**Kick-off: three-boom tunnel drilling rig**

A tunnelling contractor is driving large road and rail tunnels by drill and blast. Its present rigs cannot reach the crown, so crews finish each round from a separate platform. It wants one self-propelled rig with three drill booms, a crew basket on a boom of its own and a cabin that lifts. We expect to build 12 a year.

**Drilling**
- Arched faces up to 12 m wide and 11 m high, from one set-up.
- Holes 4 m deep, parallel to the tunnel.
- At least 20 kW of blow power at each rod.
- The contractor's stock fits: T38 rods 4,920 mm long and 51 mm bits.

**Crew**
- Basket for 450 kg, with its floor at 8 m or higher.
- The operator rises at least 1 m for drilling. For travel the cabin roof stays below 4 m.
- Cabin protected against falling rock to ISO 3449.

**Travel and standing**
- Passes a 3.5 m wide adit.
- Reaches 15 km/h on the level and climbs 1 in 7, with no mains connected.
- Total mass no more than 50 t.
- Stands safely while the booms work to one side.

**Site supply**
- 690 V, 50 Hz, 300 kW at most.
- Water main with a 2 inch claw coupling.
- Wet, abrasive, two shifts a day. Fitters work underground with hand tools and a hoist.

**Cost and works**
Build cost should stay near $1.1 million. We are a steel fabrication and machining works. Our saw takes lengths up to 6 m, and twelve rigs a year will not pay for press tools or moulds.

## Design

Masses below are estimates until the first rig is weighed.

## Reaching an 11 m crown from a narrow rig

**1. Put the outer booms on lifting arms.** From its lift axis to the feed-swing axis, a boom measures 5.45 m closed and 7.95 m extended. On a fixed root 2.09 m high, raised 55°, it reaches 2.09 + 7.95 × sin 55° = 8.6 m. Reaching 11 m from there takes a boom over 10 m long, with far more weight moment. A vertical mast gives height but no width. I use a parallelogram arm 1,745 mm long on each side of a central tower. It swings from −68° to +72° and keeps the boom's post upright.
- Arm up: the boom root stands at 5.59 m and the wrist reaches 12.1 m.
- Arm down: the post folds in beside the tower for travel.

The centre boom stays on the tower, with the basket boom above it.

**2. Make each arm a closed box.** An extended boom twists its level arm with an estimated 207 kNm. Two separate plates would be soft in twist, so 38 mm sides, 25 mm webs and a 229 mm tube near each end form a box. The forks beyond the tubes bend: 207 / 0.507 m = 408 kN per side, on 330 mm, gives 135 kNm. On a 38 × 320 mm section less its 140 mm hole, that is about 226 MPa. S355 plate of this thickness yields near 345. Fatigue at the tubes' welds must still be worked out.

**3. Lift each arm with two telescopic cylinders.** They must close to 720 mm and open to 2,652 mm, which no single-stage cylinder can do. At +72° the last 75 mm stage gives 2 × 110 kN × 0.392 m = 86 kNm, and the weight asks about 25. With the arm level they give about 280 kNm against about 80.

## Four booms on one kind of root

**4. Two cylinders both lift and swing.** Equal strokes lift and opposite strokes swing. A single lifting cylinder of equal force would need a 177 mm bore; these are 125/80. With the boom level they give 2 × 307 kN × 0.482 m = 296 kNm. Wrist, holder and feed, 1.6 t at 7.95 m, ask 125 kNm, and the tubes about 40 more. At +55° it is 162 kNm against about 95.

**5. Box sections telescope on acetal pads.** The stroke is 2,500 mm. Fully out, a drill boom's two upper tail pads lie on average 885 mm behind the front ones, and about 70 kNm there presses the tail up with 79 kN. The two 150 mm pads share that at about 2.4 MPa, which spares the outer tube's 12.7 mm wall.

**6. Dowels carry the twist at the root.** Each base has eight M20 bolts and four 25 mm dowels. A swung boom's estimated 132 kNm puts 132 / (4 × 0.389 m) = 85 kN on each dowel, so the bolts need not hold by friction alone. That shears it at 173 MPa; the softest ISO 2338 pins yield in shear near 145, so a stronger steel must be specified. The cost aim favours repetition: all four booms share this base, its cross link and its pins.

**7. Buy the wrist's rotary units.** Cylinders and cranks cannot turn 380°. Two helical units of 20 kNm give roll and feed swing. With its axis level and feed and drill fully forward off the rock, the swing needs close to its full 20 kNm, so the control lets the drill run forward only with the feed pressed on the face. A pressure switch on the extension cylinder closes at 60 bar, or 5,027 mm² × 6 MPa = 30 kN; wrist, holder and feed weigh only 16 kN, so their weight cannot close it. It is ignored at full stroke, where the pressure rises without any rock. A hollow cast-steel elbow with a 20 mm wall joins them. At 36 a year a sand pattern pays, and no mitre weld sits in the bend.

## A 4 m hole with a light feed

**8. Aluminium beam, rope-doubled feed.** Every kilogram here hangs 8 m out, so the 6.2 m beam is an extruded 6063-T6 profile with stainless guide strips. The saw takes 6 m, so a 200 mm tail is welded on. A direct cylinder with 4.67 m of stroke would open to over 9 m. A 63/45 cylinder with 2,334 mm of stroke moves a carriage whose sheaves and 8 mm ropes pull the drill twice as far: 4,668 mm.

**9. Make the rock drill here.** It is turning, boring and grinding work that suits us, and it keeps three costly units off the buying list. The piston's net driving area is 804 − 373 = 431 mm². At 230 bar over 34 mm that is 337 J, and about 305 J after losses. At 75 blows a second this is 23 kW. A 600 Nm motor through 30:28 gears turns the rod with 643 Nm.

## A carrier that stands, travels and lifts its driver

**10. Rigid frame, steered rear axle.** A frame hinge needs room to fold, and less than 200 mm lies between cabin and posts. Both axles are driven by a 170 kW diesel, so the rig travels without mains.

**11. Double the rails over the front axle.** They are 880 mm deep under the tower but only about 290 mm there. A 51 mm doubler makes each 102 mm thick. With both front jacks at 258 kN, 764 mm ahead, each rail takes 197 kNm and 138 MPa. Booms to one side load one rail more: one jack alone at 258 kN, 1.72 m out, would put 258 × 2.00 / 0.56 = 921 kN on it, or 494 MPa against a yield of 335. A folded floor makes the nose a box that shares this; its share must be calculated before release, and the strain there is to be measured. The front jacks slide out 550 mm a side.

**12. Lift the cabin on one cylinder and two masts.** The 80/56 cylinder has 1,100 mm of stroke and stands 715 mm behind the masts. The sleeve pads are 780 mm apart, so the lift locks only above a friction of 780 / (2 × 715) = 0.55. Five roof bars on six pillars face falling rock.

**13. One 95 kW pump set for each drill boom.** Together the motors are rated at 285 kW; a power limiter holds each set to 90 kW. Hoses hang in two loops beside each drill boom to follow the telescope, then pass the wrist in wrapped bundles. Return oil gives its heat to the flushing water. Counterbalance valves hold the booms if a hose fails.

## Making twelve a year

- **Frame, tower, arms, lugs, holders:** S355 plate, flame- or laser-cut, folded and welded. Main pin holes are bored before welding, so lugs carry clamp holes; the arm pins' eyes are bored after it.
- **Boom tubes, masts, legs:** box section, sawn; the boom tubes are also drilled.
- **Pins:** 42CrMo4, turned; main pins hardened and ground. Arm pins are ground, chromed shafting. Main and arm pins turn in bronze bushes.
- **Drill:** 42CrMo4 housings; piston, valve and gears case-hardened; piston and valve are also ground.
- **Pads, claws, slide blocks:** acetal, turned, milled or sawn from profile. Steel spacers take the bolt load of claws and blocks.
- **Bought:** cylinders, rotary units, axles, power pack, pump sets, valves, sensors, glass, rods and bits.

## Assembly and service

1. Weld the frame with tower, decks and tanks.
2. Fit jacks, axles and wheels.
3. Fit driveline, pump sets, tank heads, cooler and reel, then the hood.
4. Hang arms, links and posts; lower the cabin over its masts.
5. Build each boom and feed on the bench. Bolt on the centre boom, then the basket boom, then the outer two.
6. Connect hoses and cables, flush, calibrate and test.

Main pins are greased through nipples at their ends. The oil cooler comes down on its own tray. Hood doors open on the switch cabinet and pump sets.

## Check against the brief

- **Face 12 × 11 m:** within reach; the tipping limits must still be shown to leave all of it open. The wrists span about 14 m at floor level and reach 12.1 m high.
- **Holes 4 m:** met, 4.58 m. **Parallel:** met in range; at full swing and lift the feed must turn back 65°, and it can turn 135°. True aim is to be measured.
- **Blow power 20 kW:** 23 kW calculated; to be tested.
- **T38 rods, 51 mm bits:** met.
- **Basket floor 8 m:** met, 9.0 m. **450 kg:** to be proved by load test.
- **Operator up 1 m; roof below 4 m:** met, 1.1 m and 3.63 m.
- **ISO 3449:** to be tested.
- **3.5 m adit:** met by the structure, about 2.9 m with arms down; hoses to be checked on the first rig.
- **15 km/h:** met, 16.9. **1 in 7:** met; 80 kNm at the wheels gives 116 kN, and the slope takes 61.
- **50 t:** met, 44 t estimated.
- **Standing with booms to one side:** missed so far. It relies on the control system limiting boom positions. The tipping sum for the worst poses must set those limits first, and is still to be worked out; this may cost reach to one side. A pressure sensor on each jack stops the booms as it unloads, except for drawing them back in.
- **690 V, 2 inch water:** met. **300 kW:** not yet shown. The sum gives 287 kW, but limiters 5% high would draw 301, so they must be set by the measured input. At full load and 95% efficiency the three motors would take 285 / 0.95 = 300 kW, and the 24 V charger comes on top with about 3 kW. The power limiters hold each pump set to 90 kW: 3 × 90 / 0.95 = 284 kW; booms may then move slower during full drilling.
- **$1.1 million:** not costed. Quotes, shop hours, the beam's extrusion die and the elbow's pattern must be added up. Shared boom parts, stock sections, bought axles and our own drill serve it.
- **Wet, abrasive, two shifts:** not shown; wear of pads, strips and seals has to be estimated, then proved underground. **Hand tools and hoist:** no bolt is over M24; the lifts are to be tried on the first rig.

Trade-offs I accept:
- A drill boom cannot combine full swing with full lowering: one cylinder would need 1,161 mm and closes at 1,240.
- The basket loses some swing at full lift.
- An ordinary 8 mm rope of grade 1960 breaks near 45 kN. The feed ropes then have a factor of 2.2 at 20 kN, but would have only 1.1 if the cylinder stalled at 250 bar. A relief valve at 125 bar on its push holds them to 3,117 mm² × 12.5 MPa / 2 = 19.5 kN. The model names no rope grade yet; a stronger rope or a lower relief setting must be chosen.
- The elbow's 20 mm walls may hide shrinkage, so the first casting needs ultrasonic testing.
- With a rigid frame, the long booms sweep wide in bends. This stays open until the buyer gives the tightest bend and the swept width is drawn.

The model that follows does not yet have the tipping limits. We will not release it until they are worked out and set in the control.

design.py (build123d, millimetres) builds the pieces and their assembly, and ends with product, the parts list, where each made piece names the folder of its shop programs. Its other words: bodies: what moves as one, the first standing still; joins: how the copies of a body hold; joints: a tree, each at 0 in the pose drawn; stops: copies that meet at the end of a range; loops: pins that close a linkage; couples: gears, screws, belts and cables; cables: drawn only; order: each copy with the way it comes from, and how far; show: about six seconds of the product at work; yearly: how many are made in a year; spec: the ratings, loads, sizes and flows of such a product; drives: what moves each axis; tools: tool points with their payload; tolerances: datums, sizes and fits that matter, by piece. Part 1 of 8:

FILE: design.py
"""Three-boom high-reach tunnel drill jumbo with a basket boom and a lifting cabin.

The rig is laid out with x forward from the front axle, y to its left and z up; RIG turns that into the shop's frame.
"""

import math
from collections import defaultdict, namedtuple

from build123d import *


# Plate gauges, materials and finishes
T1, T3, T5, T6, T10, T13, T16, T19, T25, T38, T51, T102 = 1.21, 3.04, 4.76, 6.35, 9.53, 12.7, 15.88, 19.05, 25.4, 38.1, 50.8, 101.6
S355, S235, ALLOY, CASE_STEEL = "structural steel S355", "mild steel S235", "alloy steel 42CrMo4", "case-hardening steel 16MnCr5"
ALUMINIUM, BRONZE, ACETAL, STAINLESS = "aluminium 6063-T6", "phosphor bronze", "acetal (POM)", "stainless steel 304"
YELLOW, ORANGE, GREY, SILVER, BLACK = "#e9c91c paint", "#e2501c paint", "#4b4f57 paint", "#c4c6c8 paint", "#1b1b1d paint"
ZINC, CHROME, RUBBER = "zinc steel", "chrome", "black rubber"

# Pivots: pins, the gaps between their lugs, and bushes
MAIN_PIN, SWIVEL_PIN, EYE_PIN, ARM_PIN = 80, 50, 40, 76.2
MAIN_GAP, SWIVEL_GAP, EYE_GAP, ARM_GAP = 254, 101.6, 50.8, 580
PIN_PLAY, LUG_PLAY, END_FLOAT, WIDE_FLOAT, PRESS = 0.1, 0.4, 0.5, 3, 0.06
PIN_HEAD, CAP_MARGIN = 10, 24
LOCK_OUT, LOCK_RIM, KEEPER_BOLT, KEEPER_TAIL = 12, 42, 26, 68  # bolts that keep a pin from turning in its lugs
GREASE_WAY, GREASE_HOLE, MAIN_GREASED, ARM_GREASED, FINE_PITCH = 14.5, 6, 145, 85, 1.5
BUSH_SEAT, BUSH_LENGTH, BUSH_FLANGE = 95, 70, 5.7
BOSS_D, BOSS_LENGTH, ARM_BOSS_LENGTH = 130, 242, 80
PAD_D, PAD_SPIGOT, PAD_HEIGHT, BOOM_PAD_D, PEG_D, PEG_HOLE = 100, 25, 12.4, 150, 47.625, 48  # pads are faced to suit their tubes
CLEARANCE = {3: 3.2, 4: 4.5, 8: 9, 10: 11, 12: 13.5, 16: 17.5, 20: 22, 24: 26}
PITCH = {3: 0.5, 4: 0.7, 8: 1.25, 10: 1.5, 12: 1.75, 16: 2, 20: 2.5}

# Boom root, from the back of its base plate
SWING_X, LIFT_OFFSET = 170, 200
SWIVEL_Y, SWIVEL_Z, SWIVEL_REACH, BASE_BOTTOM = 240, -490, 190, -690
UPPER_BASE_BOLTS, LOWER_BASE_BOLTS = [(y, z) for y in (-210, 210) for z in (160, 50, -170)], [(-80, SWIVEL_Z), (80, SWIVEL_Z)]
BASE_BOLTS = UPPER_BASE_BOLTS + LOWER_BASE_BOLTS
BASE_DOWELS = [(y, z) for y in (-210, 210) for z in (105, -550)]  # they take the twist of a swung boom off the bolts
LUG_CLAMP_HOLES = [(85, -110), (85, 110)]  # they hold a lug down while it is bored
FORK_CLAMP_HOLES, CHEEK_CLAMP_HOLES = [(140, -60), (460, 60)], [(-55, 485), (170, 480)]  # likewise
LINK_R, LINK_HALF, SENSOR_REACH, SENSOR_PIN, SENSOR_HOLE = 94, 80, 110, 122, 46

# Boom, from its lift axis
Tube = namedtuple("Tube", "w h wall r")
OUTER, INNER = Tube(254, 279.4, T13, 19), Tube(203.2, 228.6, T16, 25)
COLLAR, SEGMENT = Tube(279.4, 304.8, 11.112, 28), Tube(228.6, 254, T13, 25)
TUBE_START, TUBE_END, COLLAR_LENGTH = 330, 3990, 250
COLLAR_RISE = (COLLAR.h - OUTER.h) / 2 - COLLAR.wall  # it slides on with play, and is drawn up against the tube's underside for welding
INNER_START, INNER_END, TELESCOPE, TELESCOPE_BARREL = 350, 4005, 2500, 3500
REAR_PAD_X, FRONT_PAD_X = 430, 3895
TWIN_PAD_AT = (REAR_PAD_X + BOOM_PAD_D + 10, 0, INNER.h / 2)  # a drill boom's tail bears upward on two pads
PAD_COVER_HALF, PAD_COVER_BOLTS = (75, 90), [(x, y) for x in (-52, 52) for y in (-67, 67)]
TRUNNION_X, TRUNNION_Y, TRUNNION_Z, TRUNNION_D, TRUNNION_NECK, CHEEK_Y = 1600, 205, -230, 120, 82, 85
BALL_BORE, BALL_D, BALL_SEAT, BALL_WIDTH, RACE_WIDTH = 70, 92, 105, 49, 40  # GE 70 spherical plain bearing, ISO 12240-1
FLANGE_BOLTS, FLANGE_DOWELS, FLANGE_DOWEL = [(y, z) for y in (-143, 143) for z in (-105, 0, 105)], [(-143, -52), (143, 52)], 25
DOWEL_SEAT, DOWEL_HOLE = FLANGE_DOWEL - 0.03, FLANGE_DOWEL + 0.03
COVER_START, COVER_END, TRAY_END, COVER_BOLT_Z, FORK_BOLT = 560, 3720, 3210, 83, (455, -90)
COVER_BOLTS_X = range(1000, COVER_END, 670)
TRAY_TOP, LIFTING_EYES_X, LASHING_EYE_X, RUB_RAIL, RUB_RAIL_X = OUTER.h / 2 + 105, (760, 2170), 2380, Tube(101.6, 76.2, T5, 10), (1760, 3550)
HOSE_HANGERS_X, HOSE_GUIDES_X, HANGER_REACH = (620, 1330), (2400, 2800, 3200, 3600), 340
BASKET_OUTER, BASKET_INNER, BASKET_COLLAR = Tube(203.2, 228.6, T13, 19), Tube(152.4, 177.8, T13, 25), Tube(228.6, 254, 11.112, 28)
NECK_END, BASKET_TRUNNION, BASKET_KEEL_Y, NECK_COVER_END, NECK_COVER_BOLTS_X, LOOP_GUIDE_X = 4250, (1480, 172, -200), 55, 3640, (3290, 3560), 3620
SEGMENT_START, SEGMENT_LENGTH = INNER_END + T25, 700
WRIST_VALVE_X, WRIST_VALVE_HALF, WRIST_VALVE_BOLTS = 4520, 130, (-152, 152)

# Wrist
ROTARY_FLANGE, ROTARY_BODY, ROTARY_PCD, ROTARY_BOLTS, ROTARY_LIP, ROTARY_PILOT = 390, 322, 356, 12, 20, 90
ROLL_LENGTH, SLEW_LENGTH, ROLL_RINGS = 440, 240, [(334, 125, 140), (362, 240, 300), (346, 300, 340)]
ELBOW_X, ELBOW_Z, ELBOW_BEND, ELBOW_R, ELBOW_WALL = 280, 190, 163, 155, 20
GUARD_FACET, GUARD_STATIONS = 40, (25, 65)  # degrees: from facet to facet, and along the bend
TILT_Z, TILT_BASE, TILT_ROD_X, TILT_LUG_DROP = 570, (270, 380), 720, 80

# Feed holder: z = 0 is the beam's underside, x = 0 the tilt axis
HOLDER_W, HOLDER_TOP, HOLDER_REAR, HOLDER_FRONT = 220, -10, -950, 1300
BOW = [(HOLDER_REAR, -160), ((HOLDER_REAR + HOLDER_FRONT) / 2, -520, 3300), (HOLDER_FRONT, -160)]  # one arc between two short flats
KEEL = [(HOLDER_REAR, -150), (-230, -245, 600), (20, -375, 200), (330, -270, 900), (1190, -152)]  # the underside of the centre holder
KEEL_TIP, KEEL_HOLES, BACK_SHIFT = (1500, -45, 16), [(-840, -75, 55), (210, -75, 45)], 2
TOP_MOUNT_Z, SIDE_MOUNT_Y, SIDE_MOUNT_Z, SIDE_LUG_Y = 260, 230, 200, 70
CLAW_STATIONS, CLAW_Y, BLOCK_LENGTH, BLOCK_HOLES = (-800, 1150), 132, 250, (50, 200)
EXTENSION, EXTENSION_Z, BEAM_REAR = 1800, -88, -3420
HEAD_FOOT_BOLTS, SPACER_D, SPACER_WALL, SPACER_HOLE, BACKING_BAR = (-70, 70), 19.05, 3, 19.5, (-38, 16)
BULKHEAD_AT, BULKHEAD_HOLES = (880, -110), (-60, 60)

# Feed: x = 0 is the beam's rear end
BEAM_LENGTH, TAIL_LENGTH = 6200, 200
FOOT_Y, FOOT_T, WALL_Y, GUIDE_Y, GUIDE_Z, GUIDE_RISE, BEAM_TOP = 110, 16, 80, 108, 155, 25, 180
END_BOLTS = [(-84, GUIDE_Z), (84, GUIDE_Z), (-74, 16), (74, 16)]
SLIDE_Z, SLIDE_BOTTOM, SLIDE_BOLT_Y, SLIDE_W, SLIDE_MOUTH, SLIDE_VEE = 208, 130, 126, 280, 93, GUIDE_Y + 2.3
DRILL_TRAVEL, FEED_RAM_Z, FEED_BARREL = 4668, 105, (30, 2560)
DRUM_X, DRUM_D, DRUM_HEIGHT, DRUM_AXLE = 44, 280, 177, 50
DRUM_GROOVES, DRUM_GROOVE_W = range(16, DRUM_HEIGHT, 29), 25
ROPE_D, ROPE_Y, ROPE_Z, SHEAVE_T, SHEAVE_AXLE, NEEDLE_D, NEEDLE_W = 8, 75, 196, 20, 40, 62, 23
ANCHOR_X, ANCHOR_LENGTH, ANCHOR_W, ANCHOR_SCREWS, ROPE_LUG, ROPE_LUGS_X, ROPE_TAKE_UP = 3050, 240, 22.225, (60, 100, 140, 180), 25.4, (1125, 1245), 25
REAR_SHEAVE_X, SPACER_HOLES, CRADLE_X, CRADLE_LENGTH, MIDDLE_X = 215, [(108, -22), (108, 22)], 260, 810, 3610
FEED_PORTS_Y, PUSH_TUBE, PUSH_FLANGE, PUSH_HOLES = (-36, 36), Tube(63.5, 76.2, T6, 12), (61, 41), [(y, z) for y in (-48, 48) for z in (-24, 24)]
PULL_X, PULL_LENGTH, PULL_R, PULL_HOLES = 4790, 160, 43, [(x, y) for x in (25, 70, 115) for y in (-71, 71)]
SHELF_X, SHELF_LENGTH, SHELF_HOLES, SHELF_BOLT_Z = 3150, 330, (60, 270), 88
FENDER_D, FENDER_WALL, FENDER_Y, FENDER_END = 19.05, 3, 210, 4500
SHELF_BOLTS_X = [SHELF_X + x for x in SHELF_HOLES] + [FENDER_END]
GUIDE_SEAT, NOSE_LENGTH, NOSE_PAD_Z, NOSE_NECK, NOSE_CHIN, CENTRALISER_D, CENTRALISER_BORE = 70, 85, 168, 82, (5, 110), 156, 92
GUIDE_CLAMP_HOLES = [(-62, 244), (62, 244)]  # they hold a rod guide's plate down while its seat is bored
BEAM_FLOOR, BEAM_CELL, FLOOR_HOLES, TAIL_SLOT = 10, 58, [(x, y) for x in range(300, 1601, 100) for y in (-45, 45)], (50, 150, 50)
BEAM_SLOTS, SLOT_W, SLOT_CORNER = ((215, 285), (5320, 5500), (6050, 6180)), 50, 4
STRIP_LEG, STRIP_GROOVE, STRIP_LIP_Y = 20, 1.1, 91.5  # the strips' edges lie in grooves behind two lips of the beam

# Rock drill: x = 0 is its rear face, on the rod's axis
DRILL_X, DRILL_HALF, DRILL_RISE, DRILL_CORNER, DRILL_BODY_D, DRILL_SPIGOT, SPIGOT_DEPTH = 262, 88, 75, 20, 130, 90, 9
DRILL_Z = SLIDE_Z + T16 + T13 + DRILL_RISE
BACK_HEAD, BARREL_LENGTH, GEAR_CASE, GEAR_COVER, FRONT_HEAD, HEAD_D = 90, 300, 100, 92, 140, 102
GEAR_CASE_X = BACK_HEAD + 2 * BARREL_LENGTH
SIDE_BOLTS = [(y, z) for y in (-64, 64) for z in (-56, 56)]
HEAD_BOLTS = [(0, 63), (0, -63), (63, 0), (-63, 0)]
DRILL_FEET = [(x, y) for x in (45, GEAR_CASE_X + 25) for y in (-24, 24)]
MODULE, DRIVER_TEETH, PINION_TEETH, GEAR_FACE, GEAR_X = 4, 30, 28, 40, 747
MOTOR_Y, MOTOR_BOLTS_Z = MODULE * (DRIVER_TEETH + PINION_TEETH) / 2, (-53.2, 53.2)  # SAE A flange
MOTOR_PILOT, MOTOR_PILOT_DEPTH = 82.55, 6.4
ANVIL_X, JOURNAL_D, JOURNAL_SEAT, SHANK_HEX, MOTOR_HEX, THRUST_D, THRUST_T = 735, 70, 80, 41, 22, 95, 6
BACKING_T, GEAR_PLAY, GEAR_ROOM, NOSE_ROOM = 5.25, 0.3, 2.5, 48
PISTON_BORE, PISTON_D, PISTON_TAIL, PISTON_STROKE, OVERRUN = 50, 45, 32, 38, 30
PISTON_PLAY, LAND_PLAY, THROAT_PLAY, GUIDE_PRESS, GUIDE_OPEN = 0.05, 0.09, 0.12, 0.02, 0.03  # pressing a guide in takes 0.016 of GUIDE_OPEN back
PISTON_STEPS = (-10, 100, 145, 315, 345)  # at the blow, from the cylinder's rear face: tail end, land from and to, nose from and to
VALVE_BORE, VALVE_LENGTH, PILOT_FLANGE, PILOT_PLAY, PILOT_DEPTH, DRILL_DOWEL = 40, 220, 56, 0.05, 6, 10
GALLERY_R, GALLERY_D, GALLERY_PAST, PLUG_THREAD, CORD, CORD_DEPTH = 48, 18, 15, 20, 3, 2.4
CROSS_WAY = PLUG_THREAD - FINE_PITCH
Port = namedtuple("Port", "way thread pitch")
HOSE_PORT, ACCUMULATOR_PORT = Port(14, 22, FINE_PITCH), Port(GALLERY_D, 27, 2)  # ISO 6149
SEAL_AT, SEAL_D, SEAL_W, REAR_GUIDE, PILOT_PORT, BLEED = 245, 60, 6.3, 44, 6, 4.2
VALVE_PORTS = [("pilot", 140, CROSS_WAY), ("tank", 170, CROSS_WAY), ("pressure", 200, CROSS_WAY)]  # line, from the rear face, diameter
SPOOL_SIZES, SPOOL_BORE, SPOOL_PLAY, SPOOL_STROKE = (32, 29, 26), 18, 0.03, 12  # collar, waist and both ends
SPOOL_STEPS, SPOOL_GROOVE = (109, 141, 153, 192, 216), (173, 185, 24)  # on tank, from the housing's rear face: tail, collar, waist, nose, tip; from, to, diameter
SLEEVE_STEPS, SLEEVE_GROOVES, SLEEVE_GROOVE_D, SPOOL_GUIDE_END, SPOOL_GUIDE_HEAD = (165, 207), ((168, 181), (190, 209)), 33, 133, 36
SLEEVE_PORTS, SLEEVE_VENTS = (174, 196), [("pilot", 137, PILOT_PORT), ("tank", 163, BLEED), ("pressure", 205, BLEED)]
CYLINDER_PORTS = [("tank", 54, CROSS_WAY), ("pilot", 99, PILOT_PORT), ("pilot", 119, PILOT_PORT), ("pressure", 145, CROSS_WAY), ("pressure", 172, BLEED), ("tank", 205, PILOT_PORT)]
WATER_PORT, WATER_ROOM, FLUSHING_BORE, CUP_D, CUP_W, SHANK_BUSH = 55, 42, 14, 50, 10, 22
SHANK_D, SHANK_LENGTH, ROD_D, ROD_LENGTH, COUPLING_D, COUPLING_LENGTH = 38, 380, 39, 4920, 55, 170  # T38 thread
SHANK_FLOAT, SHANK_COLLAR_D, SHANK_COLLAR, STOP_RING_T, STOP_SHOULDER, COLLAR_ROOM = 31, 56, 11, 10, 52, 72

# Basket, from the pin at its boom's tip
TIP_PIN, LEVEL_BASE, LEVEL_ROD, HEAD_HALF, HEAD_TOP_Z = (4450, 0, -170), (193, -52), (165, 685), 105, 130
HEAD_CLAMP_HOLES = [(-70, 95), (70, 95)]  # they hold a cheek down while it is bored
BASKET_REAR, BASKET_FRONT, BASKET_Y, BASKET_FLOOR, SKIRT, BASKET_CORNER = 360, 1905, 485, 255, 220, 150
FLOOR_TUBE, FLOOR_TUBE_X, STRINGER_Y, STRINGER_DEPTHS, STRINGER_END = Tube(101.6, 152.4, T6, 12), 620, (235, 340), (140, 25), 1860
MESH_X, MESH_HALF, MESH_PITCH, MESH_SLOT = (945, 1535), (293, 415), 24, 14
RAIL_D, RAIL_WALL, RAIL_HEIGHT, KNEE_RAIL_D, KNEE_RAIL_WALL, KNEE_RAIL_HEIGHT = 34.925, 3, 1080, 25.4, 2.5, 610
KNEE_RAIL_OUT = (RAIL_D + KNEE_RAIL_D) / 2
COPE_EAR, BAR_EAR, RUNG_EAR, BACK_RAIL_BEHIND = 6, 19, 13, 37  # a coped tube's ears end so far from its mate's axis
BACK_RAIL_X, MIDDLE_POST_X, BAR_SLEEVE_D, BAR_SLEEVE_WALL, BAR_SLEEVE, BEARER_X, BEARER_DEPTH = 405, 1130, 44.45, 4, 100, 1240, 75
JIB, JIB_ARM, JIB_HEIGHT, JIB_SLOPE = Tube(127, 127, T5, 10), Tube(101.6, 152.4, T5, 10), 1340, 40
JIB_AT, JIB_FOOT = (FLOOR_TUBE_X - (FLOOR_TUBE.w + JIB.w) / 2, -MAIN_GAP / 2 - T25 - JIB.h / 2), 170  # the foot lies under the floor
JIB_COVER_AT, JIB_COVER_BOLTS = 240, [(x, y) for x in (-34, 34) for y in (-34, 34)] + [(200, -16), (200, 16)]

# Console
CONSOLE_X, PIVOT_Y, PIVOT_Z, ARM_LENGTH, LINK_RISE = -1125, 370, 2180, 1745, 760
ARM_TOP, ARM_BELLY, ARM_TUBE_D = 130, -190, 228.6
ARM_EYE, ARM_RAM_BASE, ARM_RAM_Y = (1000, -250), (470, 440), 190
ARM_SIDE_Y = ARM_RAM_Y + EYE_GAP / 2 + T19  # the arm's sides lie against the outer lugs of its cylinders
ARM_FACE_Y = ARM_SIDE_Y + T38
ROOT_OUT, ROOT_RISE, POST_OUT, POST_IN, POST_TOP, POST_CORNER = 100, 1750, 335, -110, 1960, 62
KNEE_BARREL, KNEE_R, KNEE_EAR_R, KNEE_SEAM, KNEE_TOP = (222, 190), 140, 112, 240, 360
PIVOT_EYE_D, PIVOT_EYE_LENGTH = 165, 44
ARM_GUIDES_X, ARM_GUIDE_Z, POST_GUIDES_Z, POST_GUIDE_Y = (540, 1100), 70, (420, 1070), -75
CENTRE_ROOT, BASKET_ROOT, TOWER_Y = (-360, 2090), (-560, 3150), 270
STAGES, PLUNGER_D, STAGE_STROKE, ARM_RAM_CLOSED = [(120, 107), (105, 97), (95, 87), (85, 77)], 75, 486, 710

# Carrier
WHEELBASE, TYRE_R, TYRE_W, RIM_R = 4200, 690, 385, 305  # 14.00 R24
FRONT_HUB_Y, TWIN_OFFSET, REAR_TRACK_Y, REAR_OFFSET, RIM_DISC, STUD_PCD = 955, 220, 930, 100, 15, 335
KINGPIN_Y, STEER_ARM, STEER_Z, ROCK_SPAN = 700, 230, -180, 300
RAIL_Y, FRAME_TOP, FRAME_BOTTOM, FRAME_FRONT, FRAME_SPLICE, FRAME_REAR = 280, 1330, 450, 960, -3000, -6950
RAIL_OUT, DECK_Z = RAIL_Y + T51, FRAME_TOP + T25
SHAFT_Z, AXLE_SEAT_Z, AXLE_BOLT_Y = 1050, 900, 375
SEAT_BOLTS, REAR_AXLE_SEATS, SEAT_Y = (-110, 110), (-265, 265), (RAIL_Y - 20, 420)
FRONT_SEAT_BOLTS, FRONT_PAD, AXLE_STOP = (-210, -150, -90, 90, 150, 210), 240, 50
JACK, LEG = Tube(177.8, 177.8, T10, 19), Tube(177.8, 304.8, T13, 25)
JACK_Y, JACK_BOTTOM, JACK_TOP, JACK_STROKE, REAR_JACK_X, REAR_JACK_Y = 1170, 470, 1080, 480, -5150, 760
LEG_Z, LEG_PLAY, LEG_START, LEG_BASE, LEG_END, LEG_GUIDED, OUTRIGGER = 712, 1.5, 130, 120, 1040, 1070, 550
MUDGUARD_R, MUDGUARD_OUT, MUDGUARD_ARC = 735, 1310, (22, 165)
BED_Z, BED_REAR, BED_FRONT, BODY_Y, HOOD_TOP = 1545, -5010, -3850, 1050, 2420
REEL_X, REEL_Z, REEL_D, REEL_CORE, REEL_W, REEL_STAND_Y = -5950, 1730, 1720, 1020, 370, -440
REEL_SPOKES, SPOKE_W, SPOKE_START = 8, 32, BOSS_D / 2
MOTOR_X, MOTORS_Y, ENGINE_X, GEARBOX_X = -4300, (-300, 240, 780), -6150, -5330
TANK_Y, TANK_BOTTOM, TANK_FRONT, TANK_REAR, FUEL_REAR = 880, 520, -1560, -3400, -2250
LADDER_REAR, LADDER_FRONT, STEP_HEIGHTS, STEP_CHANNEL = -3010, -2340, (620, 895, 1170, 1440), (88.9, 31.75, 3)

# Cabin: z = 0 is its underside
CAB_REAR, CAB_FRONT, CAB_Y, CAB_HEIGHT, CAB_LOW, CAB_LIFT = -3800, -1660, 995, 2184, 1440, 1100
SILL, REAR_SILL, ROOF_REAR, ROOF_FRONT = 585, 930, -3740, -1900
DOOR_REAR, DOOR_FRONT, DOOR_BOTTOM, DOOR_TOP, GLASS_T, LAP = -3060, -2390, 70, 2075, 6, 18
MAST, SLEEVE, COLUMN = Tube(152.4, 152.4, T10, 19), Tube(203.2, 203.2, T13, 19), Tube(127, 127, T6, 12)
MAST_X, MAST_Y, CABLE_HOLE_X, PILLAR, DOOR_PILLAR_X = -2380, 450, -1770, Tube(76.2, 76.2, T6, 12), DOOR_REAR - 60
MAST_LENGTH, SLEEVE_LENGTH, SLEEVE_PADS = 2120, 900, (60, 840)
COLUMN_AT, COLUMN_TOP = (DOOR_PILLAR_X + (COLUMN.w - PILLAR.w) / 2, 0), 1290
FLOOR_BEAM, GIRDER_HEIGHT, GIRDER_PAST = Tube(101.6, 101.6, T6, 12), 170, 30  # the frame on the floor

# Cylinders: with eyes, and with a bolted base and rod end
Eyed = namedtuple("Eyed", "bore rod closed stroke pin base_width rod_width neck")
Mount = namedtuple("Mount", "d bolts ports rod_thread rod_pitch")
LIGHT_MOUNT = Mount(12, [(-28, -28), (28, 28)], [(-28, 28), (28, -28)], 20, 2.5)
HEAVY_MOUNT = Mount(16, [(y, z) for y in (-42, 42) for z in (-42, 42)], [(0, -28), (0, 28)], 24, 3)  # proof loads 364 and 212 kN
Ram = namedtuple("Ram", "bore rod closed stroke mount", defaults=[LIGHT_MOUNT])
BOOM_RAM = Eyed(125, 80, 1240, 880, SWIVEL_PIN, BALL_WIDTH, SWIVEL_GAP - 1, 110)
TILT_RAM = Eyed(100, 56, 410, 140, EYE_PIN, MAIN_GAP - 1, EYE_GAP - 1, 60)
BASKET_RAM = Eyed(100, 63, 1130, 800, SWIVEL_PIN, BALL_WIDTH, SWIVEL_GAP - 1, 90)
LEVEL_RAM = Eyed(100, 56, 545, 275, EYE_PIN, BASKET_INNER.w - 1, MAIN_GAP + 2 * (T25 - T13) - 1, 60)
TELESCOPE_RAM = Ram(100, 70, INNER_END - TUBE_START, TELESCOPE, HEAVY_MOUNT)
EXTENSION_RAM = Ram(80, 63, BEAM_REAR + PULL_X - HOLDER_REAR, EXTENSION)
JACK_RAM, LEG_RAM = Ram(125, 100, 680, JACK_STROKE), Ram(63, 40, LEG_END - LEG_BASE, OUTRIGGER)
CAB_RAM = Ram(80, 56, CAB_LOW + COLUMN_TOP - DECK_Z, CAB_LIFT)
RAM_BASE, RAM_PISTON, RAM_GLAND = 35, 60, 60
RAM_TAP, RAM_PORT, PORT_ROOM = 28, 14, 26

ARM_RANGE, SWING_RANGE, LIFT_RANGE, BASKET_RANGE = (-68, 72), (-42, 42), (-42, 55), (-25, 55)
ROLL_RANGE, SLEW_RANGE, TILT_RANGE, STEER_RANGE, ROCK_RANGE, DOOR_RANGE = (-190, 190), (-135, 135), (-8, 8), (-26.8, 33), (-8, 8), (0, 110)  # the inner wheel steers 33
Pose = namedtuple("Pose", "swing lift roll slew tilt extension")
POSES = {"right": Pose(-2.5, 2.5, 0, 4, 1, 440), "centre": Pose(14, 2, -1, -6, 0, 0), "left": Pose(9.5, 4, 5, -5.5, 1, 1050)}
ARM_POSES, BASKET_SWING, BASKET_LIFT, REAR_JACKS_OUT = {"right": 64, "left": -3.5}, 7, 40, 60
SIDES = {"right": -1, "left": 1}
RIG = Rot(0, 0, -90)


# ---------------------------------------------------------------- sketch and feature tools

X, Y, Z = Vector(1, 0, 0), Vector(0, 1, 0), Vector(0, 0, 1)
ON_BASE, HANGING = (Align.CENTER, Align.CENTER, Align.MIN), (Align.CENTER, Align.CENTER, Align.MAX)
Eye = namedtuple("Eye", "x y r")
Hole = namedtuple("Hole", "at along d depth blind pitch", defaults=(True, 0))  # with a pitch, it has a fine thread
PIECES = {}


def title(make):
    return make.__name__.removeprefix("make_").replace("_", " ").capitalize()


def made(material, finish, **more):
    """Lists a piece that the shop makes."""

    def listed(make):
        PIECES[title(make)] = {"folder": make.__name__.removeprefix("make_"), "material": material, "finish": finish, **more}
        return make

    return listed


def bought(name, finish=ZINC, kg=None, threads=(), material="steel"):
    """Lists a piece that is sold as such."""

    def listed(make):
        PIECES[title(make)] = {"bought": name, "finish": finish}
        if kg:
            PIECES[title(make)].update(grams=kg * 1000, material=material, threads=list(threads))
        return make

    return listed


def thread(d, start, way, depth, male=False, pitch=None):
    return {"male": male, "d": d, "pitch": pitch or PITCH[d], "from": list(start), "to": list(Vector(start) + way * depth)}


def aim(at, way):
    """A place whose z axis points along way."""
    return Location(Plane(origin=at, z_dir=way))


def side_plane(y):
    """For a plate that stands lengthwise: it reaches from y toward -y."""
    return Plane((0, y, 0), X, -Y)


def cross_plane(x, hand=1):
    """For a plate that stands across: it reaches from x toward +x, or, turned over, toward -x."""
    return Plane((x, 0, 0), Y * hand, X * hand)


def polar(r, angle):
    return r * math.cos(math.radians(angle)), r * math.sin(math.radians(angle))


def circle_of(d, count, start=0):
    return [polar(d / 2, start + 360 * k / count) for k in range(count)]


def grid(xs, ys):
    return [(x, y) for x in xs for y in ys]


def rect(x0, y0, x1, y1, r=0):
    return [(x0, y0, r), (x1, y0, r), (x1, y1, r), (x0, y1, r)]


def symmetric(half):
    """An outline from its right half, listed upward."""
    other = [Eye(-c.x, c.y, c.r) if isinstance(c, Eye) else (-c[0], *c[1:]) for c in reversed(half) if c[0]]
    return [*half, *other]


def outline(corners):
    """A face through corners, counter-clockwise: (x, y) is sharp, (x, y, r) is filleted, Eye(x, y, r) is wrapped round."""
    runs = []
    for a, b in zip(corners, corners[1:] + corners[:1]):
        ra, rb = (c.r if isinstance(c, Eye) else 0 for c in (a, b))
        start, end = Vector(a[0], a[1]), Vector(b[0], b[1])
        along, lean = (end - start).normalized(), (ra - rb) / (end - start).length
        out = along * lean + along.cross(Z) * math.sqrt(1 - lean**2)
        runs.append([start + out * ra, end + out * rb, Z.cross(out)])
    edges = []
    for corner, before, after in zip(corners, runs[-1:] + runs, runs):
        if len(corner) > 2 and corner[2]:
            if not isinstance(corner, Eye):
                back = corner[2] * math.tan(math.radians(before[2].get_angle(after[2])) / 2)
                before[1], after[0] = before[1] - before[2] * back, after[0] + after[2] * back
            edges.append(Edge.make_tangent_arc(before[1], before[2], after[0]))
    edges += [Edge.make_line(start, end) for start, end, _ in runs if (end - start).length > 1e-6]
    face = Face(Wire(edges))
    return face if face.normal_at().Z > 0 else -face


def sketch(corners, holes=(), windows=(), plane=Plane.XY):
    """An outline less round holes (x, y, d) and windows."""
    with BuildSketch(plane) as drawn:
        add(outline(corners)) if isinstance(corners, list) else Circle(corners / 2)
        for x, y, d in holes:
            with Locations((x, y)):
                Circle(d / 2, mode=Mode.SUBTRACT)
        if windows:
            add([outline(window) for window in windows], mode=Mode.SUBTRACT)
    return drawn.sketch


def sector(inner, outer, start, end, plane=Plane.XY):
    with BuildSketch(plane) as drawn:
        with BuildLine():
            Line(polar(inner, start), polar(outer, start))
            CenterArc((0, 0), outer, start, end - start)
            Line(polar(outer, end), polar(inner, end))
            CenterArc((0, 0), inner, start, end - start)
        make_face()
    return drawn.sketch


def sized(points, d):
    return [(x, y, d) for x, y in points]


def plate(t, corners, holes=(), windows=()):
    """A flat piece; a number in place of corners is a disc's diameter."""
    with BuildPart() as part:
        extrude(sketch(corners, holes, windows), amount=t)
    return part.part


def box_section(tube, plane=Plane.XY):
    with BuildSketch(plane) as drawn:
        RectangleRounded(tube.w, tube.h, tube.r)
        RectangleRounded(tube.w - 2 * tube.wall, tube.h - 2 * tube.wall, tube.r - tube.wall, mode=Mode.SUBTRACT)
    return drawn.sketch


def fold_section(t, path, plane=Plane.XY):
    """The section of a folded sheet: the metal lies left of the path; a third number is that bend's inner radius."""
    points = [Vector(p[0], p[1]) for p in path]
    ways = [(b - a).normalized() for a, b in zip(points, points[1:])]
    near, far = [], []
    for corner, p, before, after in zip(path, points, ways[:1] + ways, ways + ways[-1:]):
        turn, r = before.cross(after).Z, corner[2] if len(corner) > 2 else round(t * (2.5 if t > 5 else 2))
        q = p + Z.cross(before + after) * (t / (1 + before.dot(after)))
        near.append((p.X, p.Y, (r + t * (turn > 0)) * (abs(turn) > 1e-9)))
        far.append((q.X, q.Y, (r + t * (turn < 0)) * (abs(turn) > 1e-9)))
    return sketch(near + far[::-1], plane=plane)


def turned(profile, plane=Plane.XY):
    """Revolves a profile of (diameter, height) about the plane's z axis."""
    with BuildPart() as part:
        with BuildSketch(Plane(plane.origin, plane.x_dir, -plane.y_dir)):
            Polygon(*[(d / 2, z) for d, z in profile], align=None)
        revolve(axis=Axis(plane.origin, plane.z_dir))
    return part.part


def sleeve(bore, d, z0, z1, lead=1):
    """The profile of a ring or bar with its edges broken."""
    rim = [(d - 2 * lead, z0), (d, z0 + lead), (d, z1 - lead), (d - 2 * lead, z1)]
    return rim + ([(bore + 2 * lead, z1), (bore, z1 - lead), (bore, z0 + lead), (bore + 2 * lead, z0)] if bore else [(0, z1), (0, z0)])


def drill(d, depth, way, *points):
    """Holes that enter at the points and run along way."""
    with Locations(*[aim(p, way) for p in points]):
        Cylinder(d / 2, depth, align=ON_BASE, mode=Mode.SUBTRACT)


def drill_each(holes):
    for hole in holes:
        drill(hole.d, hole.depth, hole.along, hole.at)


def drilled(body, holes):
    with BuildPart() as part:
        add(body)
        drill_each(holes)
    return part.part


def stud(d, length, way, *points):
    """Round bosses that stand on the points along way."""
    with Locations(*[aim(p, way) for p in points]):
        Cylinder(d / 2, length, align=ON_BASE)


def block(x0, x1, y0, y1, z0, z1, mode=Mode.ADD):
    with Locations((x0, y0, z0)):
        Box(x1 - x0, y1 - y0, z1 - z0, align=Align.MIN, mode=mode)


def hexagon(across_flats, plane):
    with BuildSketch(plane) as drawn:
        RegularPolygon(across_flats / 2, 6, major_radius=False)
    return drawn.sketch


def tube_path(corners):
    """The centre line of a bent tube in the XY plane; the second corner's third number is the radius of every bend."""
    with BuildLine() as path:
        FilletPolyline(*[c[:2] for c in corners], radius=corners[1][2])
    return path.wire()


def bent_tube(d, wall, path):
    with BuildPart() as part:
        with BuildSketch(Plane(origin=path @ 0, z_dir=path % 0)):
            Circle(d / 2)
            Circle(d / 2 - wall, mode=Mode.SUBTRACT)
        sweep(path=path)
    return part.part


def straight_tube(d, wall, length):
    return plate(length, d, [(0, 0, d - 2 * wall)])


def copes(mate, *heights):
    """The cuts of a hole saw across a tube's ends, for the tubes of diameter mate whose axes run along x at these heights."""
    return [Hole(Vector(-mate / 2, 0, z), X, math.ceil(2 * mate) / 2, mate, False) for z in heights]


def coped_tube(d, wall, length, cuts):
    return drilled(straight_tube(d, wall, length), cuts)


def box_tube(tube, length):
    with BuildPart() as part:
        extrude(box_section(tube), amount=length)
    return part.part


# ---------------------------------------------------------------- fasteners, pins, bushes and pads

HEX_HEADS, SOCKET_HEADS = {8: (13, 5.3), 10: (16, 6.4), 12: (18, 7.5), 16: (24, 10), 20: (30, 12.5), 24: (36, 15)}, {3: (5.5, 2.5), 4: (7, 3), 10: (16, 8), 12: (18, 10), 16: (24, 14)}


def hex_bolt(d, length):
    with BuildPart() as part:
        extrude(hexagon(HEX_HEADS[d][0], Plane.XY), amount=HEX_HEADS[d][1])
        Cylinder(d / 2, length, align=HANGING)
    return part.part


def socket_screw(d, length):
    with BuildPart() as part:
        Cylinder(SOCKET_HEADS[d][0] / 2, d, align=ON_BASE)
        Cylinder(d / 2, length, align=HANGING)
        extrude(hexagon(SOCKET_HEADS[d][1], Plane.XY.offset(d)), amount=-d / 2, mode=Mode.SUBTRACT)
    return part.part


@bought("ISO4017 M8x20")
def make_bolt_m8x20():
    return hex_bolt(8, 20)


@bought("ISO4017 M10x20")
def make_bolt_m10x20():
    return hex_bolt(10, 20)


@bought("ISO4017 M12x30")
def make_bolt_m12x30():
    return hex_bolt(12, 30)


@bought("ISO4017 M12x40")
def make_bolt_m12x40():
    return hex_bolt(12, 40)


@bought("ISO4017 M12x50")
def make_bolt_m12x50():
    return hex_bolt(12, 50)


@bought("ISO4017 M12x65")
def make_bolt_m12x65():
    return hex_bolt(12, 65)


@bought("ISO4017 M12x100")
def make_bolt_m12x100():
    return hex_bolt(12, 100)


@bought("ISO4017 M16x35")
def make_bolt_m16x35():
    return hex_bolt(16, 35)


@bought("ISO4017 M20x55")
def make_bolt_m20x55():
    return hex_bolt(20, 55)


@bought("ISO4017 M20x75")
def make_bolt_m20x75():
    return hex_bolt(20, 75)


@bought("ISO4017 M24x60")
def make_bolt_m24x60():
    return hex_bolt(24, 60)


@bought("ISO4762 M16x45", "blackened steel")
def make_flange_screw():
    return socket_screw(16, 45)


@bought("ISO4762 M12x35", "blackened steel")
def make_drill_screw():
    return socket_screw(12, 35)


@bought("ISO4762 M10x35", "blackened steel")
def make_anchor_screw():
    return socket_screw(10, 35)


def hex_nut(d, height):
    with BuildPart() as part:
        extrude(hexagon(HEX_HEADS[d][0], Plane.XY), amount=height)
        drill(d, height, Z, (0, 0, 0))
    return part.part


@bought("ISO4032 M16")
def make_nut():
    return hex_nut(16, 14.8)


@bought("ISO4032 M12")
def make_rope_nut():
    return hex_nut(12, 10.8)


@bought("ISO2338 25x50", "steel")
def make_flange_dowel():
    return turned(sleeve(0, FLANGE_DOWEL, 0, 50, 2.5))


@bought("ISO2338 10x20", "steel")
def make_drill_dowel():
    return turned(sleeve(0, DRILL_DOWEL, 0, 20))


@bought("cone grease nipple M16x1.5, DIN 71412 A, long", ZINC, 0.03, [thread(16, (0, 0, 0), -Z, 8, True, FINE_PITCH)])
def make_grease_nipple():
    """Its head stands above the keeper, and the gun's coupler is pushed straight on."""
    with BuildPart() as part:
        extrude(hexagon(17, Plane.XY), amount=12)
        add(turned([(0, -8), (16, -8), (16, 12), (8, 12), (4.8, 15), (4.8, 17), (6.5, 18), (6.5, 19.5), (4, 21.5), (0, 21.5)]))
    return part.part


def pin_body(d, head, length, stock=0):
    """stock is left on the shank, for grinding."""
    shank = d - PIN_PLAY + 2 * stock
    return turned([(0, -PIN_HEAD), (head - 2, -PIN_HEAD), (head, 1 - PIN_HEAD), (head, 0), (shank, 0), (shank, length - 3 * (1 + stock)), (d - PIN_PLAY - 2, length), (0, length)])


def eye_pin_body(d, grip):
    return pin_body(d, d + LOCK_RIM, grip + END_FLOAT)


def eye_pin_holes(d, grip):
    return [Hole(Z * (grip + END_FLOAT), -Z, 16, 34), Hole(Vector(d / 2 + LOCK_OUT, 0, -PIN_HEAD), Z, CLEARANCE[8], PIN_HEAD, False)]


def headed_pin(d, grip):
    """Its head is bolted to one lug; a cap, bolted to its tip, bears on the other."""
    return drilled(eye_pin_body(d, grip), eye_pin_holes(d, grip))


def lock_tap(x, y, d, angle):
    """The tapped hole in a lug for the head of a pin at x, y."""
    dx, dy = polar(d / 2 + LOCK_OUT, angle)
    return x + dx, y + dy, 8


def keeper_tap(x, y, angle):
    dx, dy = polar(KEEPER_TAIL, angle)
    return x + dx, y + dy, 12


def greased_end(d, end, inward, reach):
    """Two bolts for the keeper, and between them the way from the nipple to the bushes."""
    bolts = [Hole(end + Y * (s * KEEPER_BOLT), inward, 12, 28) for s in (-1, 1)]
    way = [Hole(end, inward, GREASE_WAY, reach + 10), Hole(end, inward, 16, 14, pitch=FINE_PITCH)]
    return bolts + way + [Hole(end + inward * reach + Y * (d / 2), -Y, GREASE_HOLE, d / 2)]


def main_pin_body(grip, stock=0):
    return pin_body(MAIN_PIN, MAIN_PIN + CAP_MARGIN, grip + END_FLOAT, stock)


def main_pin_holes(grip):
    """Its head takes an angle sensor."""
    return greased_end(MAIN_PIN, Z * (grip + END_FLOAT), -Z, MAIN_GREASED) + [Hole(-Z * PIN_HEAD, Z, 16, 28)]


MAIN_GRIP, SWING_GRIP, ARM_GRIP, LEVEL_GRIP = MAIN_GAP + 2 * T25, MAIN_GAP + 2 * T51, ARM_GAP + 2 * T25, BASKET_INNER.w + 2 * T25 + WIDE_FLOAT
SWIVEL_GRIP, EYE_GRIP, PIVOT_GRIP = SWIVEL_GAP + 2 * T25, EYE_GAP + 2 * T19, ARM_GAP + 2 * PIVOT_EYE_LENGTH


@made(ALLOY, ZINC)
def make_main_pin():
    return drilled(main_pin_body(MAIN_GRIP), main_pin_holes(MAIN_GRIP))


@made(ALLOY, ZINC)
def make_swing_pin():
    return drilled(main_pin_body(SWING_GRIP), main_pin_holes(SWING_GRIP))


@made(ALLOY, ZINC)
def make_swivel_pin():
    return headed_pin(SWIVEL_PIN, SWIVEL_GRIP)


@made(ALLOY, ZINC)
def make_eye_pin():
    return headed_pin(EYE_PIN, EYE_GRIP)


@made(ALLOY, ZINC)
def make_long_eye_pin():
    return headed_pin(EYE_PIN, MAIN_GRIP)


@made(ALLOY, ZINC)
def make_level_pin():
    return headed_pin(EYE_PIN, LEVEL_GRIP)


ARM_PIN_HOLES = greased_end(ARM_PIN, Vector(), Z, ARM_GREASED) + greased_end(ARM_PIN, Z * (PIVOT_GRIP + WIDE_FLOAT), -Z, ARM_GREASED)


@made("hardened shaft steel", CHROME)
def make_arm_pin():
    return drilled(plate(PIVOT_GRIP + WIDE_FLOAT, ARM_PIN), ARM_PIN_HOLES)


CAP_HOLES = [(0, 0, 26), (0, -KEEPER_BOLT, CLEARANCE[12]), (0, KEEPER_BOLT, CLEARANCE[12])]


@made(S355, ZINC)
def make_pin_keeper():
    """Bolted to the pin and to its lug, so that the pin turns only in its bushes."""
    return plate(T10, [Eye(0, 0, (MAIN_PIN + CAP_MARGIN) / 2), Eye(KEEPER_TAIL, 0, 15)], CAP_HOLES + [(KEEPER_TAIL, 0, CLEARANCE[12])])


@made(S355, ZINC)
def make_large_cap():
    return plate(T10, TRUNNION_NECK, [(0, 0, CLEARANCE[16])])


def flanged_bush(bore, seat, length, flange, press=PRESS):
    d = seat + press
    return turned([(d - 1, -length), (d, 2 - length), (d, 0), (flange, 0), (flange, BUSH_FLANGE), (bore + 2, BUSH_FLANGE), (bore, BUSH_FLANGE - 1), (bore, 1 - length), (bore + 2, -length)])


@made(BRONZE, BRONZE)
def make_main_bush():
    return flanged_bush(MAIN_PIN, BUSH_SEAT, BUSH_LENGTH, 120)


@made(BRONZE, BRONZE)
def make_arm_bush():
    return flanged_bush(ARM_PIN + 2 * PIN_PLAY, BUSH_SEAT, BUSH_LENGTH, 120)


@made(S355, YELLOW)
def make_boss():
    return turned(sleeve(BUSH_SEAT, BOSS_D, 0, BOSS_LENGTH))


@made(S355, YELLOW)
def make_arm_boss():
    return turned(sleeve(BUSH_SEAT, BOSS_D, 0, ARM_BOSS_LENGTH))


def pad(d, spigot, depth):
    tight = spigot + 0.08
    return turned([(0, -depth), (tight - 2, -depth), (tight, 2 - depth), (tight, 0), (d, 0), (d, PAD_HEIGHT - 2), (d - 6, PAD_HEIGHT), (0, PAD_HEIGHT)])


@made(ACETAL, "white plastic")
def make_slide_pad():
    return pad(PAD_D, PAD_SPIGOT, 9)


@made(ACETAL, "white plastic")
def make_rear_pad():
    return pad(BOOM_PAD_D, PEG_HOLE, 12)


@made(ACETAL, "white plastic")
def make_front_pad():
    """It is slid in between the tubes, and the peg of its cover keeps it there."""
    return turned([(PEG_HOLE, 0), (BOOM_PAD_D, 0), (BOOM_PAD_D, PAD_HEIGHT - 2), (BOOM_PAD_D - 6, PAD_HEIGHT), (PEG_HOLE, PAD_HEIGHT)])


def round_the_tube(tube, inset):
    """Places on the four walls of a box section, as (across, up, outward)."""
    w, h = tube.w / 2 - inset, tube.h / 2 - inset
    return [p for s in (-1, 1) for p in ((s * w, 0, (s, 0)), (0, s * h, (0, s)))]


# ---------------------------------------------------------------- cylinders


def cylinder_eye(d, bore, width, reach):
    stud(d, width, Y, (0, -width / 2, 0))
    block(min(0, reach), max(0, reach), -min(width, 60) / 2, min(width, 60) / 2, -0.35 * d, 0.35 * d)
    drill(bore, width, Y, (0, -width / 2, 0))


def eyed_barrel(ram, seat=None):
    """From its pin along x, with the counterbalance valve beneath."""
    neck, d = ram.neck, ram.bore + 18
    floor = neck + RAM_BASE
    roof = floor + RAM_PISTON + ram.stroke
    end = min(roof + RAM_GLAND, ram.closed - neck)
    with BuildPart() as part:
        add(turned([(0, neck), (d - 12, neck), (d, neck + 6), (d, end - 4), (d - 8, end), (ram.rod + 0.2, end), (ram.rod + 0.2, roof), (ram.bore, roof), (ram.bore, floor), (0, floor)], Plane.YZ))
        cylinder_eye(seat + 45 if seat else 2 * ram.pin, seat or ram.pin + PIN_PLAY, ram.base_width, neck + 1)
        block(floor + 10, floor + 130, -32, 32, -d / 2 - 40, -ram.bore / 2 - 2)
    return part.part

def eyed_rod(ram):
    """From its pin along -x."""
    neck = ram.neck
    tail = neck + RAM_BASE - ram.closed
    with BuildPart() as part:
        stud(ram.rod, -tail - ram.pin - 15, X, (tail, 0, 0))
        stud(ram.bore - 0.2, RAM_PISTON, X, (tail, 0, 0))
        cylinder_eye(2 * ram.pin - 2, ram.pin + PIN_PLAY, ram.rod_width, -neck)
    return part.part


def ram_barrel(ram, length=0, guide=None):
    """From its bolted base, which has both ports, along x. guide: half sizes of a flange at its mouth that fills the tube round it."""
    d, roof = ram.bore + 16, RAM_BASE + RAM_PISTON + ram.stroke
    end = length or roof + 40
    with BuildPart() as part:
        block(0, RAM_BASE, -d / 2 - 2, d / 2 + 2, -d / 2 - 2, d / 2 + 2)
        add(turned([(ram.bore, RAM_BASE), (d, RAM_BASE), (d, end), (ram.rod + 0.2, end), (ram.rod + 0.2, roof), (ram.bore, roof)], Plane.YZ))
        if guide:
            extrude(sketch(rect(-guide[0], -guide[1], *guide, 25), [(0, 0, d - 2)], plane=cross_plane(end - 50)), amount=40)
        drill(ram.mount.d, RAM_TAP, X, *[(0, y, z) for y, z in ram.mount.bolts])
        drill(RAM_PORT, 20, X, *[(0, y, z) for y, z in ram.mount.ports])
    return part.part


def inside_of(tube):
    return tube.w / 2 - tube.wall - 0.5, tube.h / 2 - tube.wall - 0.5


def ram_seat(z=0, mount=LIGHT_MOUNT):
    """The holes of a plate that a cylinder is bolted to, for its bolts and its two hoses."""
    return [(y, z + up, d) for points, d in ((mount.bolts, CLEARANCE[mount.d]), (mount.ports, PORT_ROOM)) for y, up in points]


def ram_rod(ram, foot=0):
    """From its tapped end, or its foot, along -x."""
    with BuildPart() as part:
        stud(ram.rod, ram.closed - RAM_BASE, -X, (0, 0, 0))
        stud(ram.bore - 0.2, RAM_PISTON, X, (RAM_BASE - ram.closed, 0, 0))
        if foot:
            add(turned([(0, 0), (foot, 0), (foot, -22), (ram.rod + 40, -45), (0, -45)], Plane.YZ))
        else:
            drill(ram.mount.rod_thread, 40, -X, (0, 0, 0))
    return part.part


def ram_name(ram, extra=""):
    return f"hydraulic cylinder {ram.bore}/{ram.rod} x {ram.stroke:.0f}, 250 bar, with counterbalance valve{extra}"


def base_threads(mount):
    return [thread(mount.d, (0, y, z), X, RAM_TAP) for y, z in mount.bolts]


def rod_thread(mount):
    return [thread(mount.rod_thread, (0, 0, 0), -X, 40, pitch=mount.rod_pitch)]


BASE_THREADS, ROD_THREAD = base_threads(LIGHT_MOUNT), rod_thread(LIGHT_MOUNT)
SENSING = " and stroke sensor"


@bought(ram_name(BOOM_RAM), BLACK, 55)
def make_boom_cylinder_barrel():
    return eyed_barrel(BOOM_RAM, BALL_SEAT)


@bought(ram_name(BOOM_RAM), CHROME, 52)
def make_boom_cylinder_rod():
    return eyed_rod(BOOM_RAM)


@bought(ram_name(BASKET_RAM), BLACK, 40)
def make_basket_cylinder_barrel():
    return eyed_barrel(BASKET_RAM, BALL_SEAT)


@bought(ram_name(BASKET_RAM), CHROME, 31)
def make_basket_cylinder_rod():
    return eyed_rod(BASKET_RAM)


@bought(ram_name(TILT_RAM, SENSING), BLACK, 20)
def make_tilt_cylinder_barrel():
    return eyed_barrel(TILT_RAM)


@bought(ram_name(TILT_RAM, SENSING), CHROME, 9)
def make_tilt_cylinder_rod():
    return eyed_rod(TILT_RAM)


@bought(ram_name(LEVEL_RAM, SENSING), BLACK, 22)
def make_level_cylinder_barrel():
    return eyed_barrel(LEVEL_RAM)


@bought(ram_name(LEVEL_RAM, SENSING), CHROME, 15)
def make_level_cylinder_rod():
    return eyed_rod(LEVEL_RAM)


@bought(ram_name(TELESCOPE_RAM, ", nose guide" + SENSING), BLACK, 88, base_threads(HEAVY_MOUNT))
def make_telescope_barrel():
    return ram_barrel(TELESCOPE_RAM, TELESCOPE_BARREL, inside_of(INNER))


@bought(ram_name(TELESCOPE_RAM, ", nose guide" + SENSING), CHROME, 76, rod_thread(HEAVY_MOUNT))
def make_telescope_rod():
    return ram_rod(TELESCOPE_RAM)


@bought(ram_name(TELESCOPE_RAM, ", nose guide" + SENSING), BLACK, 86, base_threads(HEAVY_MOUNT))
def make_neck_barrel():
    return ram_barrel(TELESCOPE_RAM, TELESCOPE_BARREL, inside_of(BASKET_INNER))


EXTENSION_UNIT = ram_name(EXTENSION_RAM, ", a relief of 100 bar and a pressure switch of 60 bar on its push, a foot at its head" + SENSING)
HEAD_FOOT = Vector(CLAW_STATIONS[1] - HOLDER_REAR, 0, HOLDER_TOP - T19 - EXTENSION_Z)


@bought(EXTENSION_UNIT, BLACK, 44, BASE_THREADS + [thread(12, HEAD_FOOT + Y * y, -Z, RAM_TAP) for y in HEAD_FOOT_BOLTS])
def make_extension_barrel():
    """Bolted to the holder at both ends, so that only the bare rod is a strut."""
    half = HOLDER_W / 2 - T13 - 9
    with BuildPart() as part:
        add(ram_barrel(EXTENSION_RAM, HEAD_FOOT.X + 30))
        extrude(sketch(rect(-half, -50, half, HEAD_FOOT.Z, 8), [(0, 0, EXTENSION_RAM.bore)], plane=cross_plane(HEAD_FOOT.X - 20)), amount=40)
        drill(12, RAM_TAP, -Z, *[HEAD_FOOT + Y * y for y in HEAD_FOOT_BOLTS])
    return part.part


@bought(EXTENSION_UNIT, CHROME, 57, ROD_THREAD)
def make_extension_rod():
    return ram_rod(EXTENSION_RAM)


@bought(ram_name(JACK_RAM, ", guide flange, foot and pressure sensor on its load side"), BLACK, 28, BASE_THREADS)
def make_jack_barrel():
    return ram_barrel(JACK_RAM, guide=inside_of(JACK))


@bought(ram_name(JACK_RAM, ", guide flange, foot and pressure sensor on its load side"), CHROME, 68)
def make_jack_rod():
    return ram_rod(JACK_RAM, foot=360)


@bought(ram_name(LEG_RAM, SENSING), BLACK, 13, BASE_THREADS)
def make_outrigger_barrel():
    return ram_barrel(LEG_RAM)


@bought(ram_name(LEG_RAM, SENSING), CHROME, 10, ROD_THREAD)
def make_outrigger_rod():
    return ram_rod(LEG_RAM)


@bought(ram_name(CAB_RAM), BLACK, 24, BASE_THREADS)
def make_cabin_lift_barrel():
    return ram_barrel(CAB_RAM)


@bought(ram_name(CAB_RAM), CHROME, 27, ROD_THREAD)
def make_cabin_lift_rod():
    return ram_rod(CAB_RAM)


# The boom's weight always bears on the arm's two cylinders. At 250 bar they give 86 kNm at the least (plungers of 75, 110 kN each,
# on a lever of 392 at the top of the range), and 280 kNm with the arm level, where the load is greatest.
ARM_RAM = f"telescopic plunger cylinder, single-acting, hard-chromed stages 105/95/85/{PLUNGER_D} x {STAGE_STROKE}, 250 bar, with load-holding valve"
STAGE_FLOOR, STAGE_PISTON, STAGE_LIP = 65, 35, 45


def stage_tube(k):
    """Tube k of the arm cylinder, drawn closed: its stop ring runs in the tube round it, its gland on the next."""
    (d, bore), inner = STAGES[k], STAGES[k + 1][0] if k < 3 else PLUNGER_D
    roof = STAGE_FLOOR + STAGE_PISTON + STAGE_STROKE
    top = roof + STAGE_LIP + 4 * k
    gland = [(d, top), (inner + 0.2, top), (inner + 0.2, roof), (bore, roof), (bore, STAGE_FLOOR)]
    if k == 0:
        return turned([(0, 45), (d - 10, 45), (d, 50), *gland, (0, STAGE_FLOOR)], Plane.YZ)
    ring = STAGES[k - 1][1] - 0.2
    return turned([(ring, STAGE_FLOOR), (ring, STAGE_FLOOR + STAGE_PISTON), (d, STAGE_FLOOR + STAGE_PISTON), *gland], Plane.YZ)


@bought(ARM_RAM, SILVER, 14)
def make_arm_cylinder_barrel():
    with BuildPart() as part:
        add(stage_tube(0))
        cylinder_eye(2 * EYE_PIN, EYE_PIN + PIN_PLAY, EYE_GAP - 1, 46)
    return part.part


@bought(ARM_RAM, CHROME, 5.9)
def make_first_stage():
    return stage_tube(1)


@bought(ARM_RAM, CHROME, 5.3)
def make_second_stage():
    return stage_tube(2)


@bought(ARM_RAM, CHROME, 4.8)
def make_third_stage():
    return stage_tube(3)


@bought(ARM_RAM, CHROME, 22)
def make_arm_cylinder_rod():
    tail = STAGE_FLOOR - ARM_RAM_CLOSED
    with BuildPart() as part:
        stud(PLUNGER_D, -tail - 50, X, (tail, 0, 0))
        stud(STAGES[3][1] - 0.2, STAGE_PISTON, X, (tail, 0, 0))
        cylinder_eye(2 * EYE_PIN, EYE_PIN + PIN_PLAY, EYE_GAP - 1, -52)
    return part.part


# ---------------------------------------------------------------- boom root


@made(S355, YELLOW)
def make_base_plate():
    return plate(T51, symmetric([(320, BASE_BOTTOM, 15), (320, -300, 30), (255, -230, 60), (255, 210, 40)]), sized(BASE_BOLTS, CLEARANCE[20]) + sized(BASE_DOWELS, DOWEL_HOLE))


def root_lug(corners, pins_y):
    return plate(T51, corners, [hole for y in pins_y for hole in ((SWING_X, y, MAIN_PIN), keeper_tap(SWING_X, y, 180))] + sized(LUG_CLAMP_HOLES, CLEARANCE[8]))


@made(S355, YELLOW)
def make_swing_lug():
    return root_lug([(T51, -160), Eye(SWING_X, 0, 92), (T51, 160)], [0])


@made(S355, YELLOW)
def make_swivel_lug():
    return root_lug([(T51, -305), Eye(SWING_X, -SWIVEL_Y, 80), Eye(SWING_X, SWIVEL_Y, 80), (T51, 305)], [-SWIVEL_Y, SWIVEL_Y])


@made(S355, YELLOW)
def make_root_rib():
    """The web between the two swivel lugs."""
    return plate(T25, rect(T51, SWIVEL_Z - MAIN_GAP / 2, 240, SWIVEL_Z + MAIN_GAP / 2))


SENSOR_HOLES = [Hole(Vector(LIFT_OFFSET - SENSOR_REACH, s * (LINK_HALF + 2), T102 / 2), Y * -s, 8, SENSOR_HOLE) for s in (-1, 1)]


def link_blank():
    return plate(T102, [Eye(0, 0, LINK_R), (LIFT_OFFSET / 2, -LINK_HALF), (LIFT_OFFSET / 2, LINK_HALF)], [(0, 0, BOSS_D + LUG_PLAY)])


@made(S355, YELLOW)
def make_link_block():
    """Two of these, turned square to each other, each round a boss, make the cross link; one alone is the hub of a cylinder's swivel."""
    return drilled(link_blank(), SENSOR_HOLES)


@made(S355, YELLOW)
def make_swivel_ear():
    root, half = LIFT_OFFSET / 2, T102 / 2
    return plate(T25, [(root, -half), Eye(SWIVEL_REACH, 0, half), (root, half)], [(SWIVEL_REACH, 0, SWIVEL_PIN), lock_tap(SWIVEL_REACH, 0, SWIVEL_PIN, 180)])


@bought("spherical plain bearing GE 70 ES", ZINC, 0.7)
def make_bearing_ball():
    with BuildPart() as part:
        Sphere(BALL_D / 2)
        Box(BALL_D, BALL_D, BALL_WIDTH, mode=Mode.INTERSECT)
        Cylinder(BALL_BORE / 2, BALL_WIDTH, mode=Mode.SUBTRACT)
    return part.part


@bought("spherical plain bearing GE 70 ES", ZINC, 0.85)
def make_bearing_race():
    with BuildPart() as part:
        Cylinder(BALL_SEAT / 2, RACE_WIDTH)
        Sphere(BALL_D / 2 + 0.15, mode=Mode.SUBTRACT)
    return part.part


ANGLE_SENSOR = "angle sensor with lever, CANopen, 24 V 1 W, IP67, M16 stud"


@bought(ANGLE_SENSOR, "dark grey paint", 1.4, [thread(16, (0, 0, 0), -Z, 20, male=True)])
def make_angle_sensor():
    """Its housing turns with the pin."""
    return turned([(0, -20), (16, -20), (16, 0), (60, 0), (60, 12), (92, 16), (92, 84), (84, 88), (0, 88)])


@bought(ANGLE_SENSOR, ZINC, 0.25, [thread(8, (SENSOR_REACH, 0, 3 - SENSOR_PIN), Z, 40, male=True)])
def make_sensor_lever():
    """Its drive pin stands in the cross link."""
    with BuildPart() as part:
        extrude(sketch([Eye(0, 0, 38), Eye(SENSOR_REACH, 0, 8)], [(0, 0, 60.2)], plane=Plane.XY.offset(3)), amount=6)
        stud(8, SENSOR_PIN, -Z, (SENSOR_REACH, 0, 3))
    return part.part


@bought("inclination sensor, two axes, CANopen, 24 V 1 W, IP67, M16 stud", "dark grey paint", 0.4, [thread(16, (0, 0, 0), -Z, 22, male=True)])
def make_tilt_sensor():
    with BuildPart() as part:
        extrude(sketch(rect(-32, -32, 32, 32, 8)), amount=36)
        stud(16, 22, -Z, (0, 0, 0))
    return part.part


# ---------------------------------------------------------------- boom


def boom_tube(tube, start, end, pad_x):
    """With a hole in each wall for a pad."""
    extrude(box_section(tube, cross_plane(start)), amount=end - start)
    for y, z, out in round_the_tube(tube, 0):
        drill(PEG_HOLE, tube.wall, -Vector(0, *out), (pad_x, y, z))
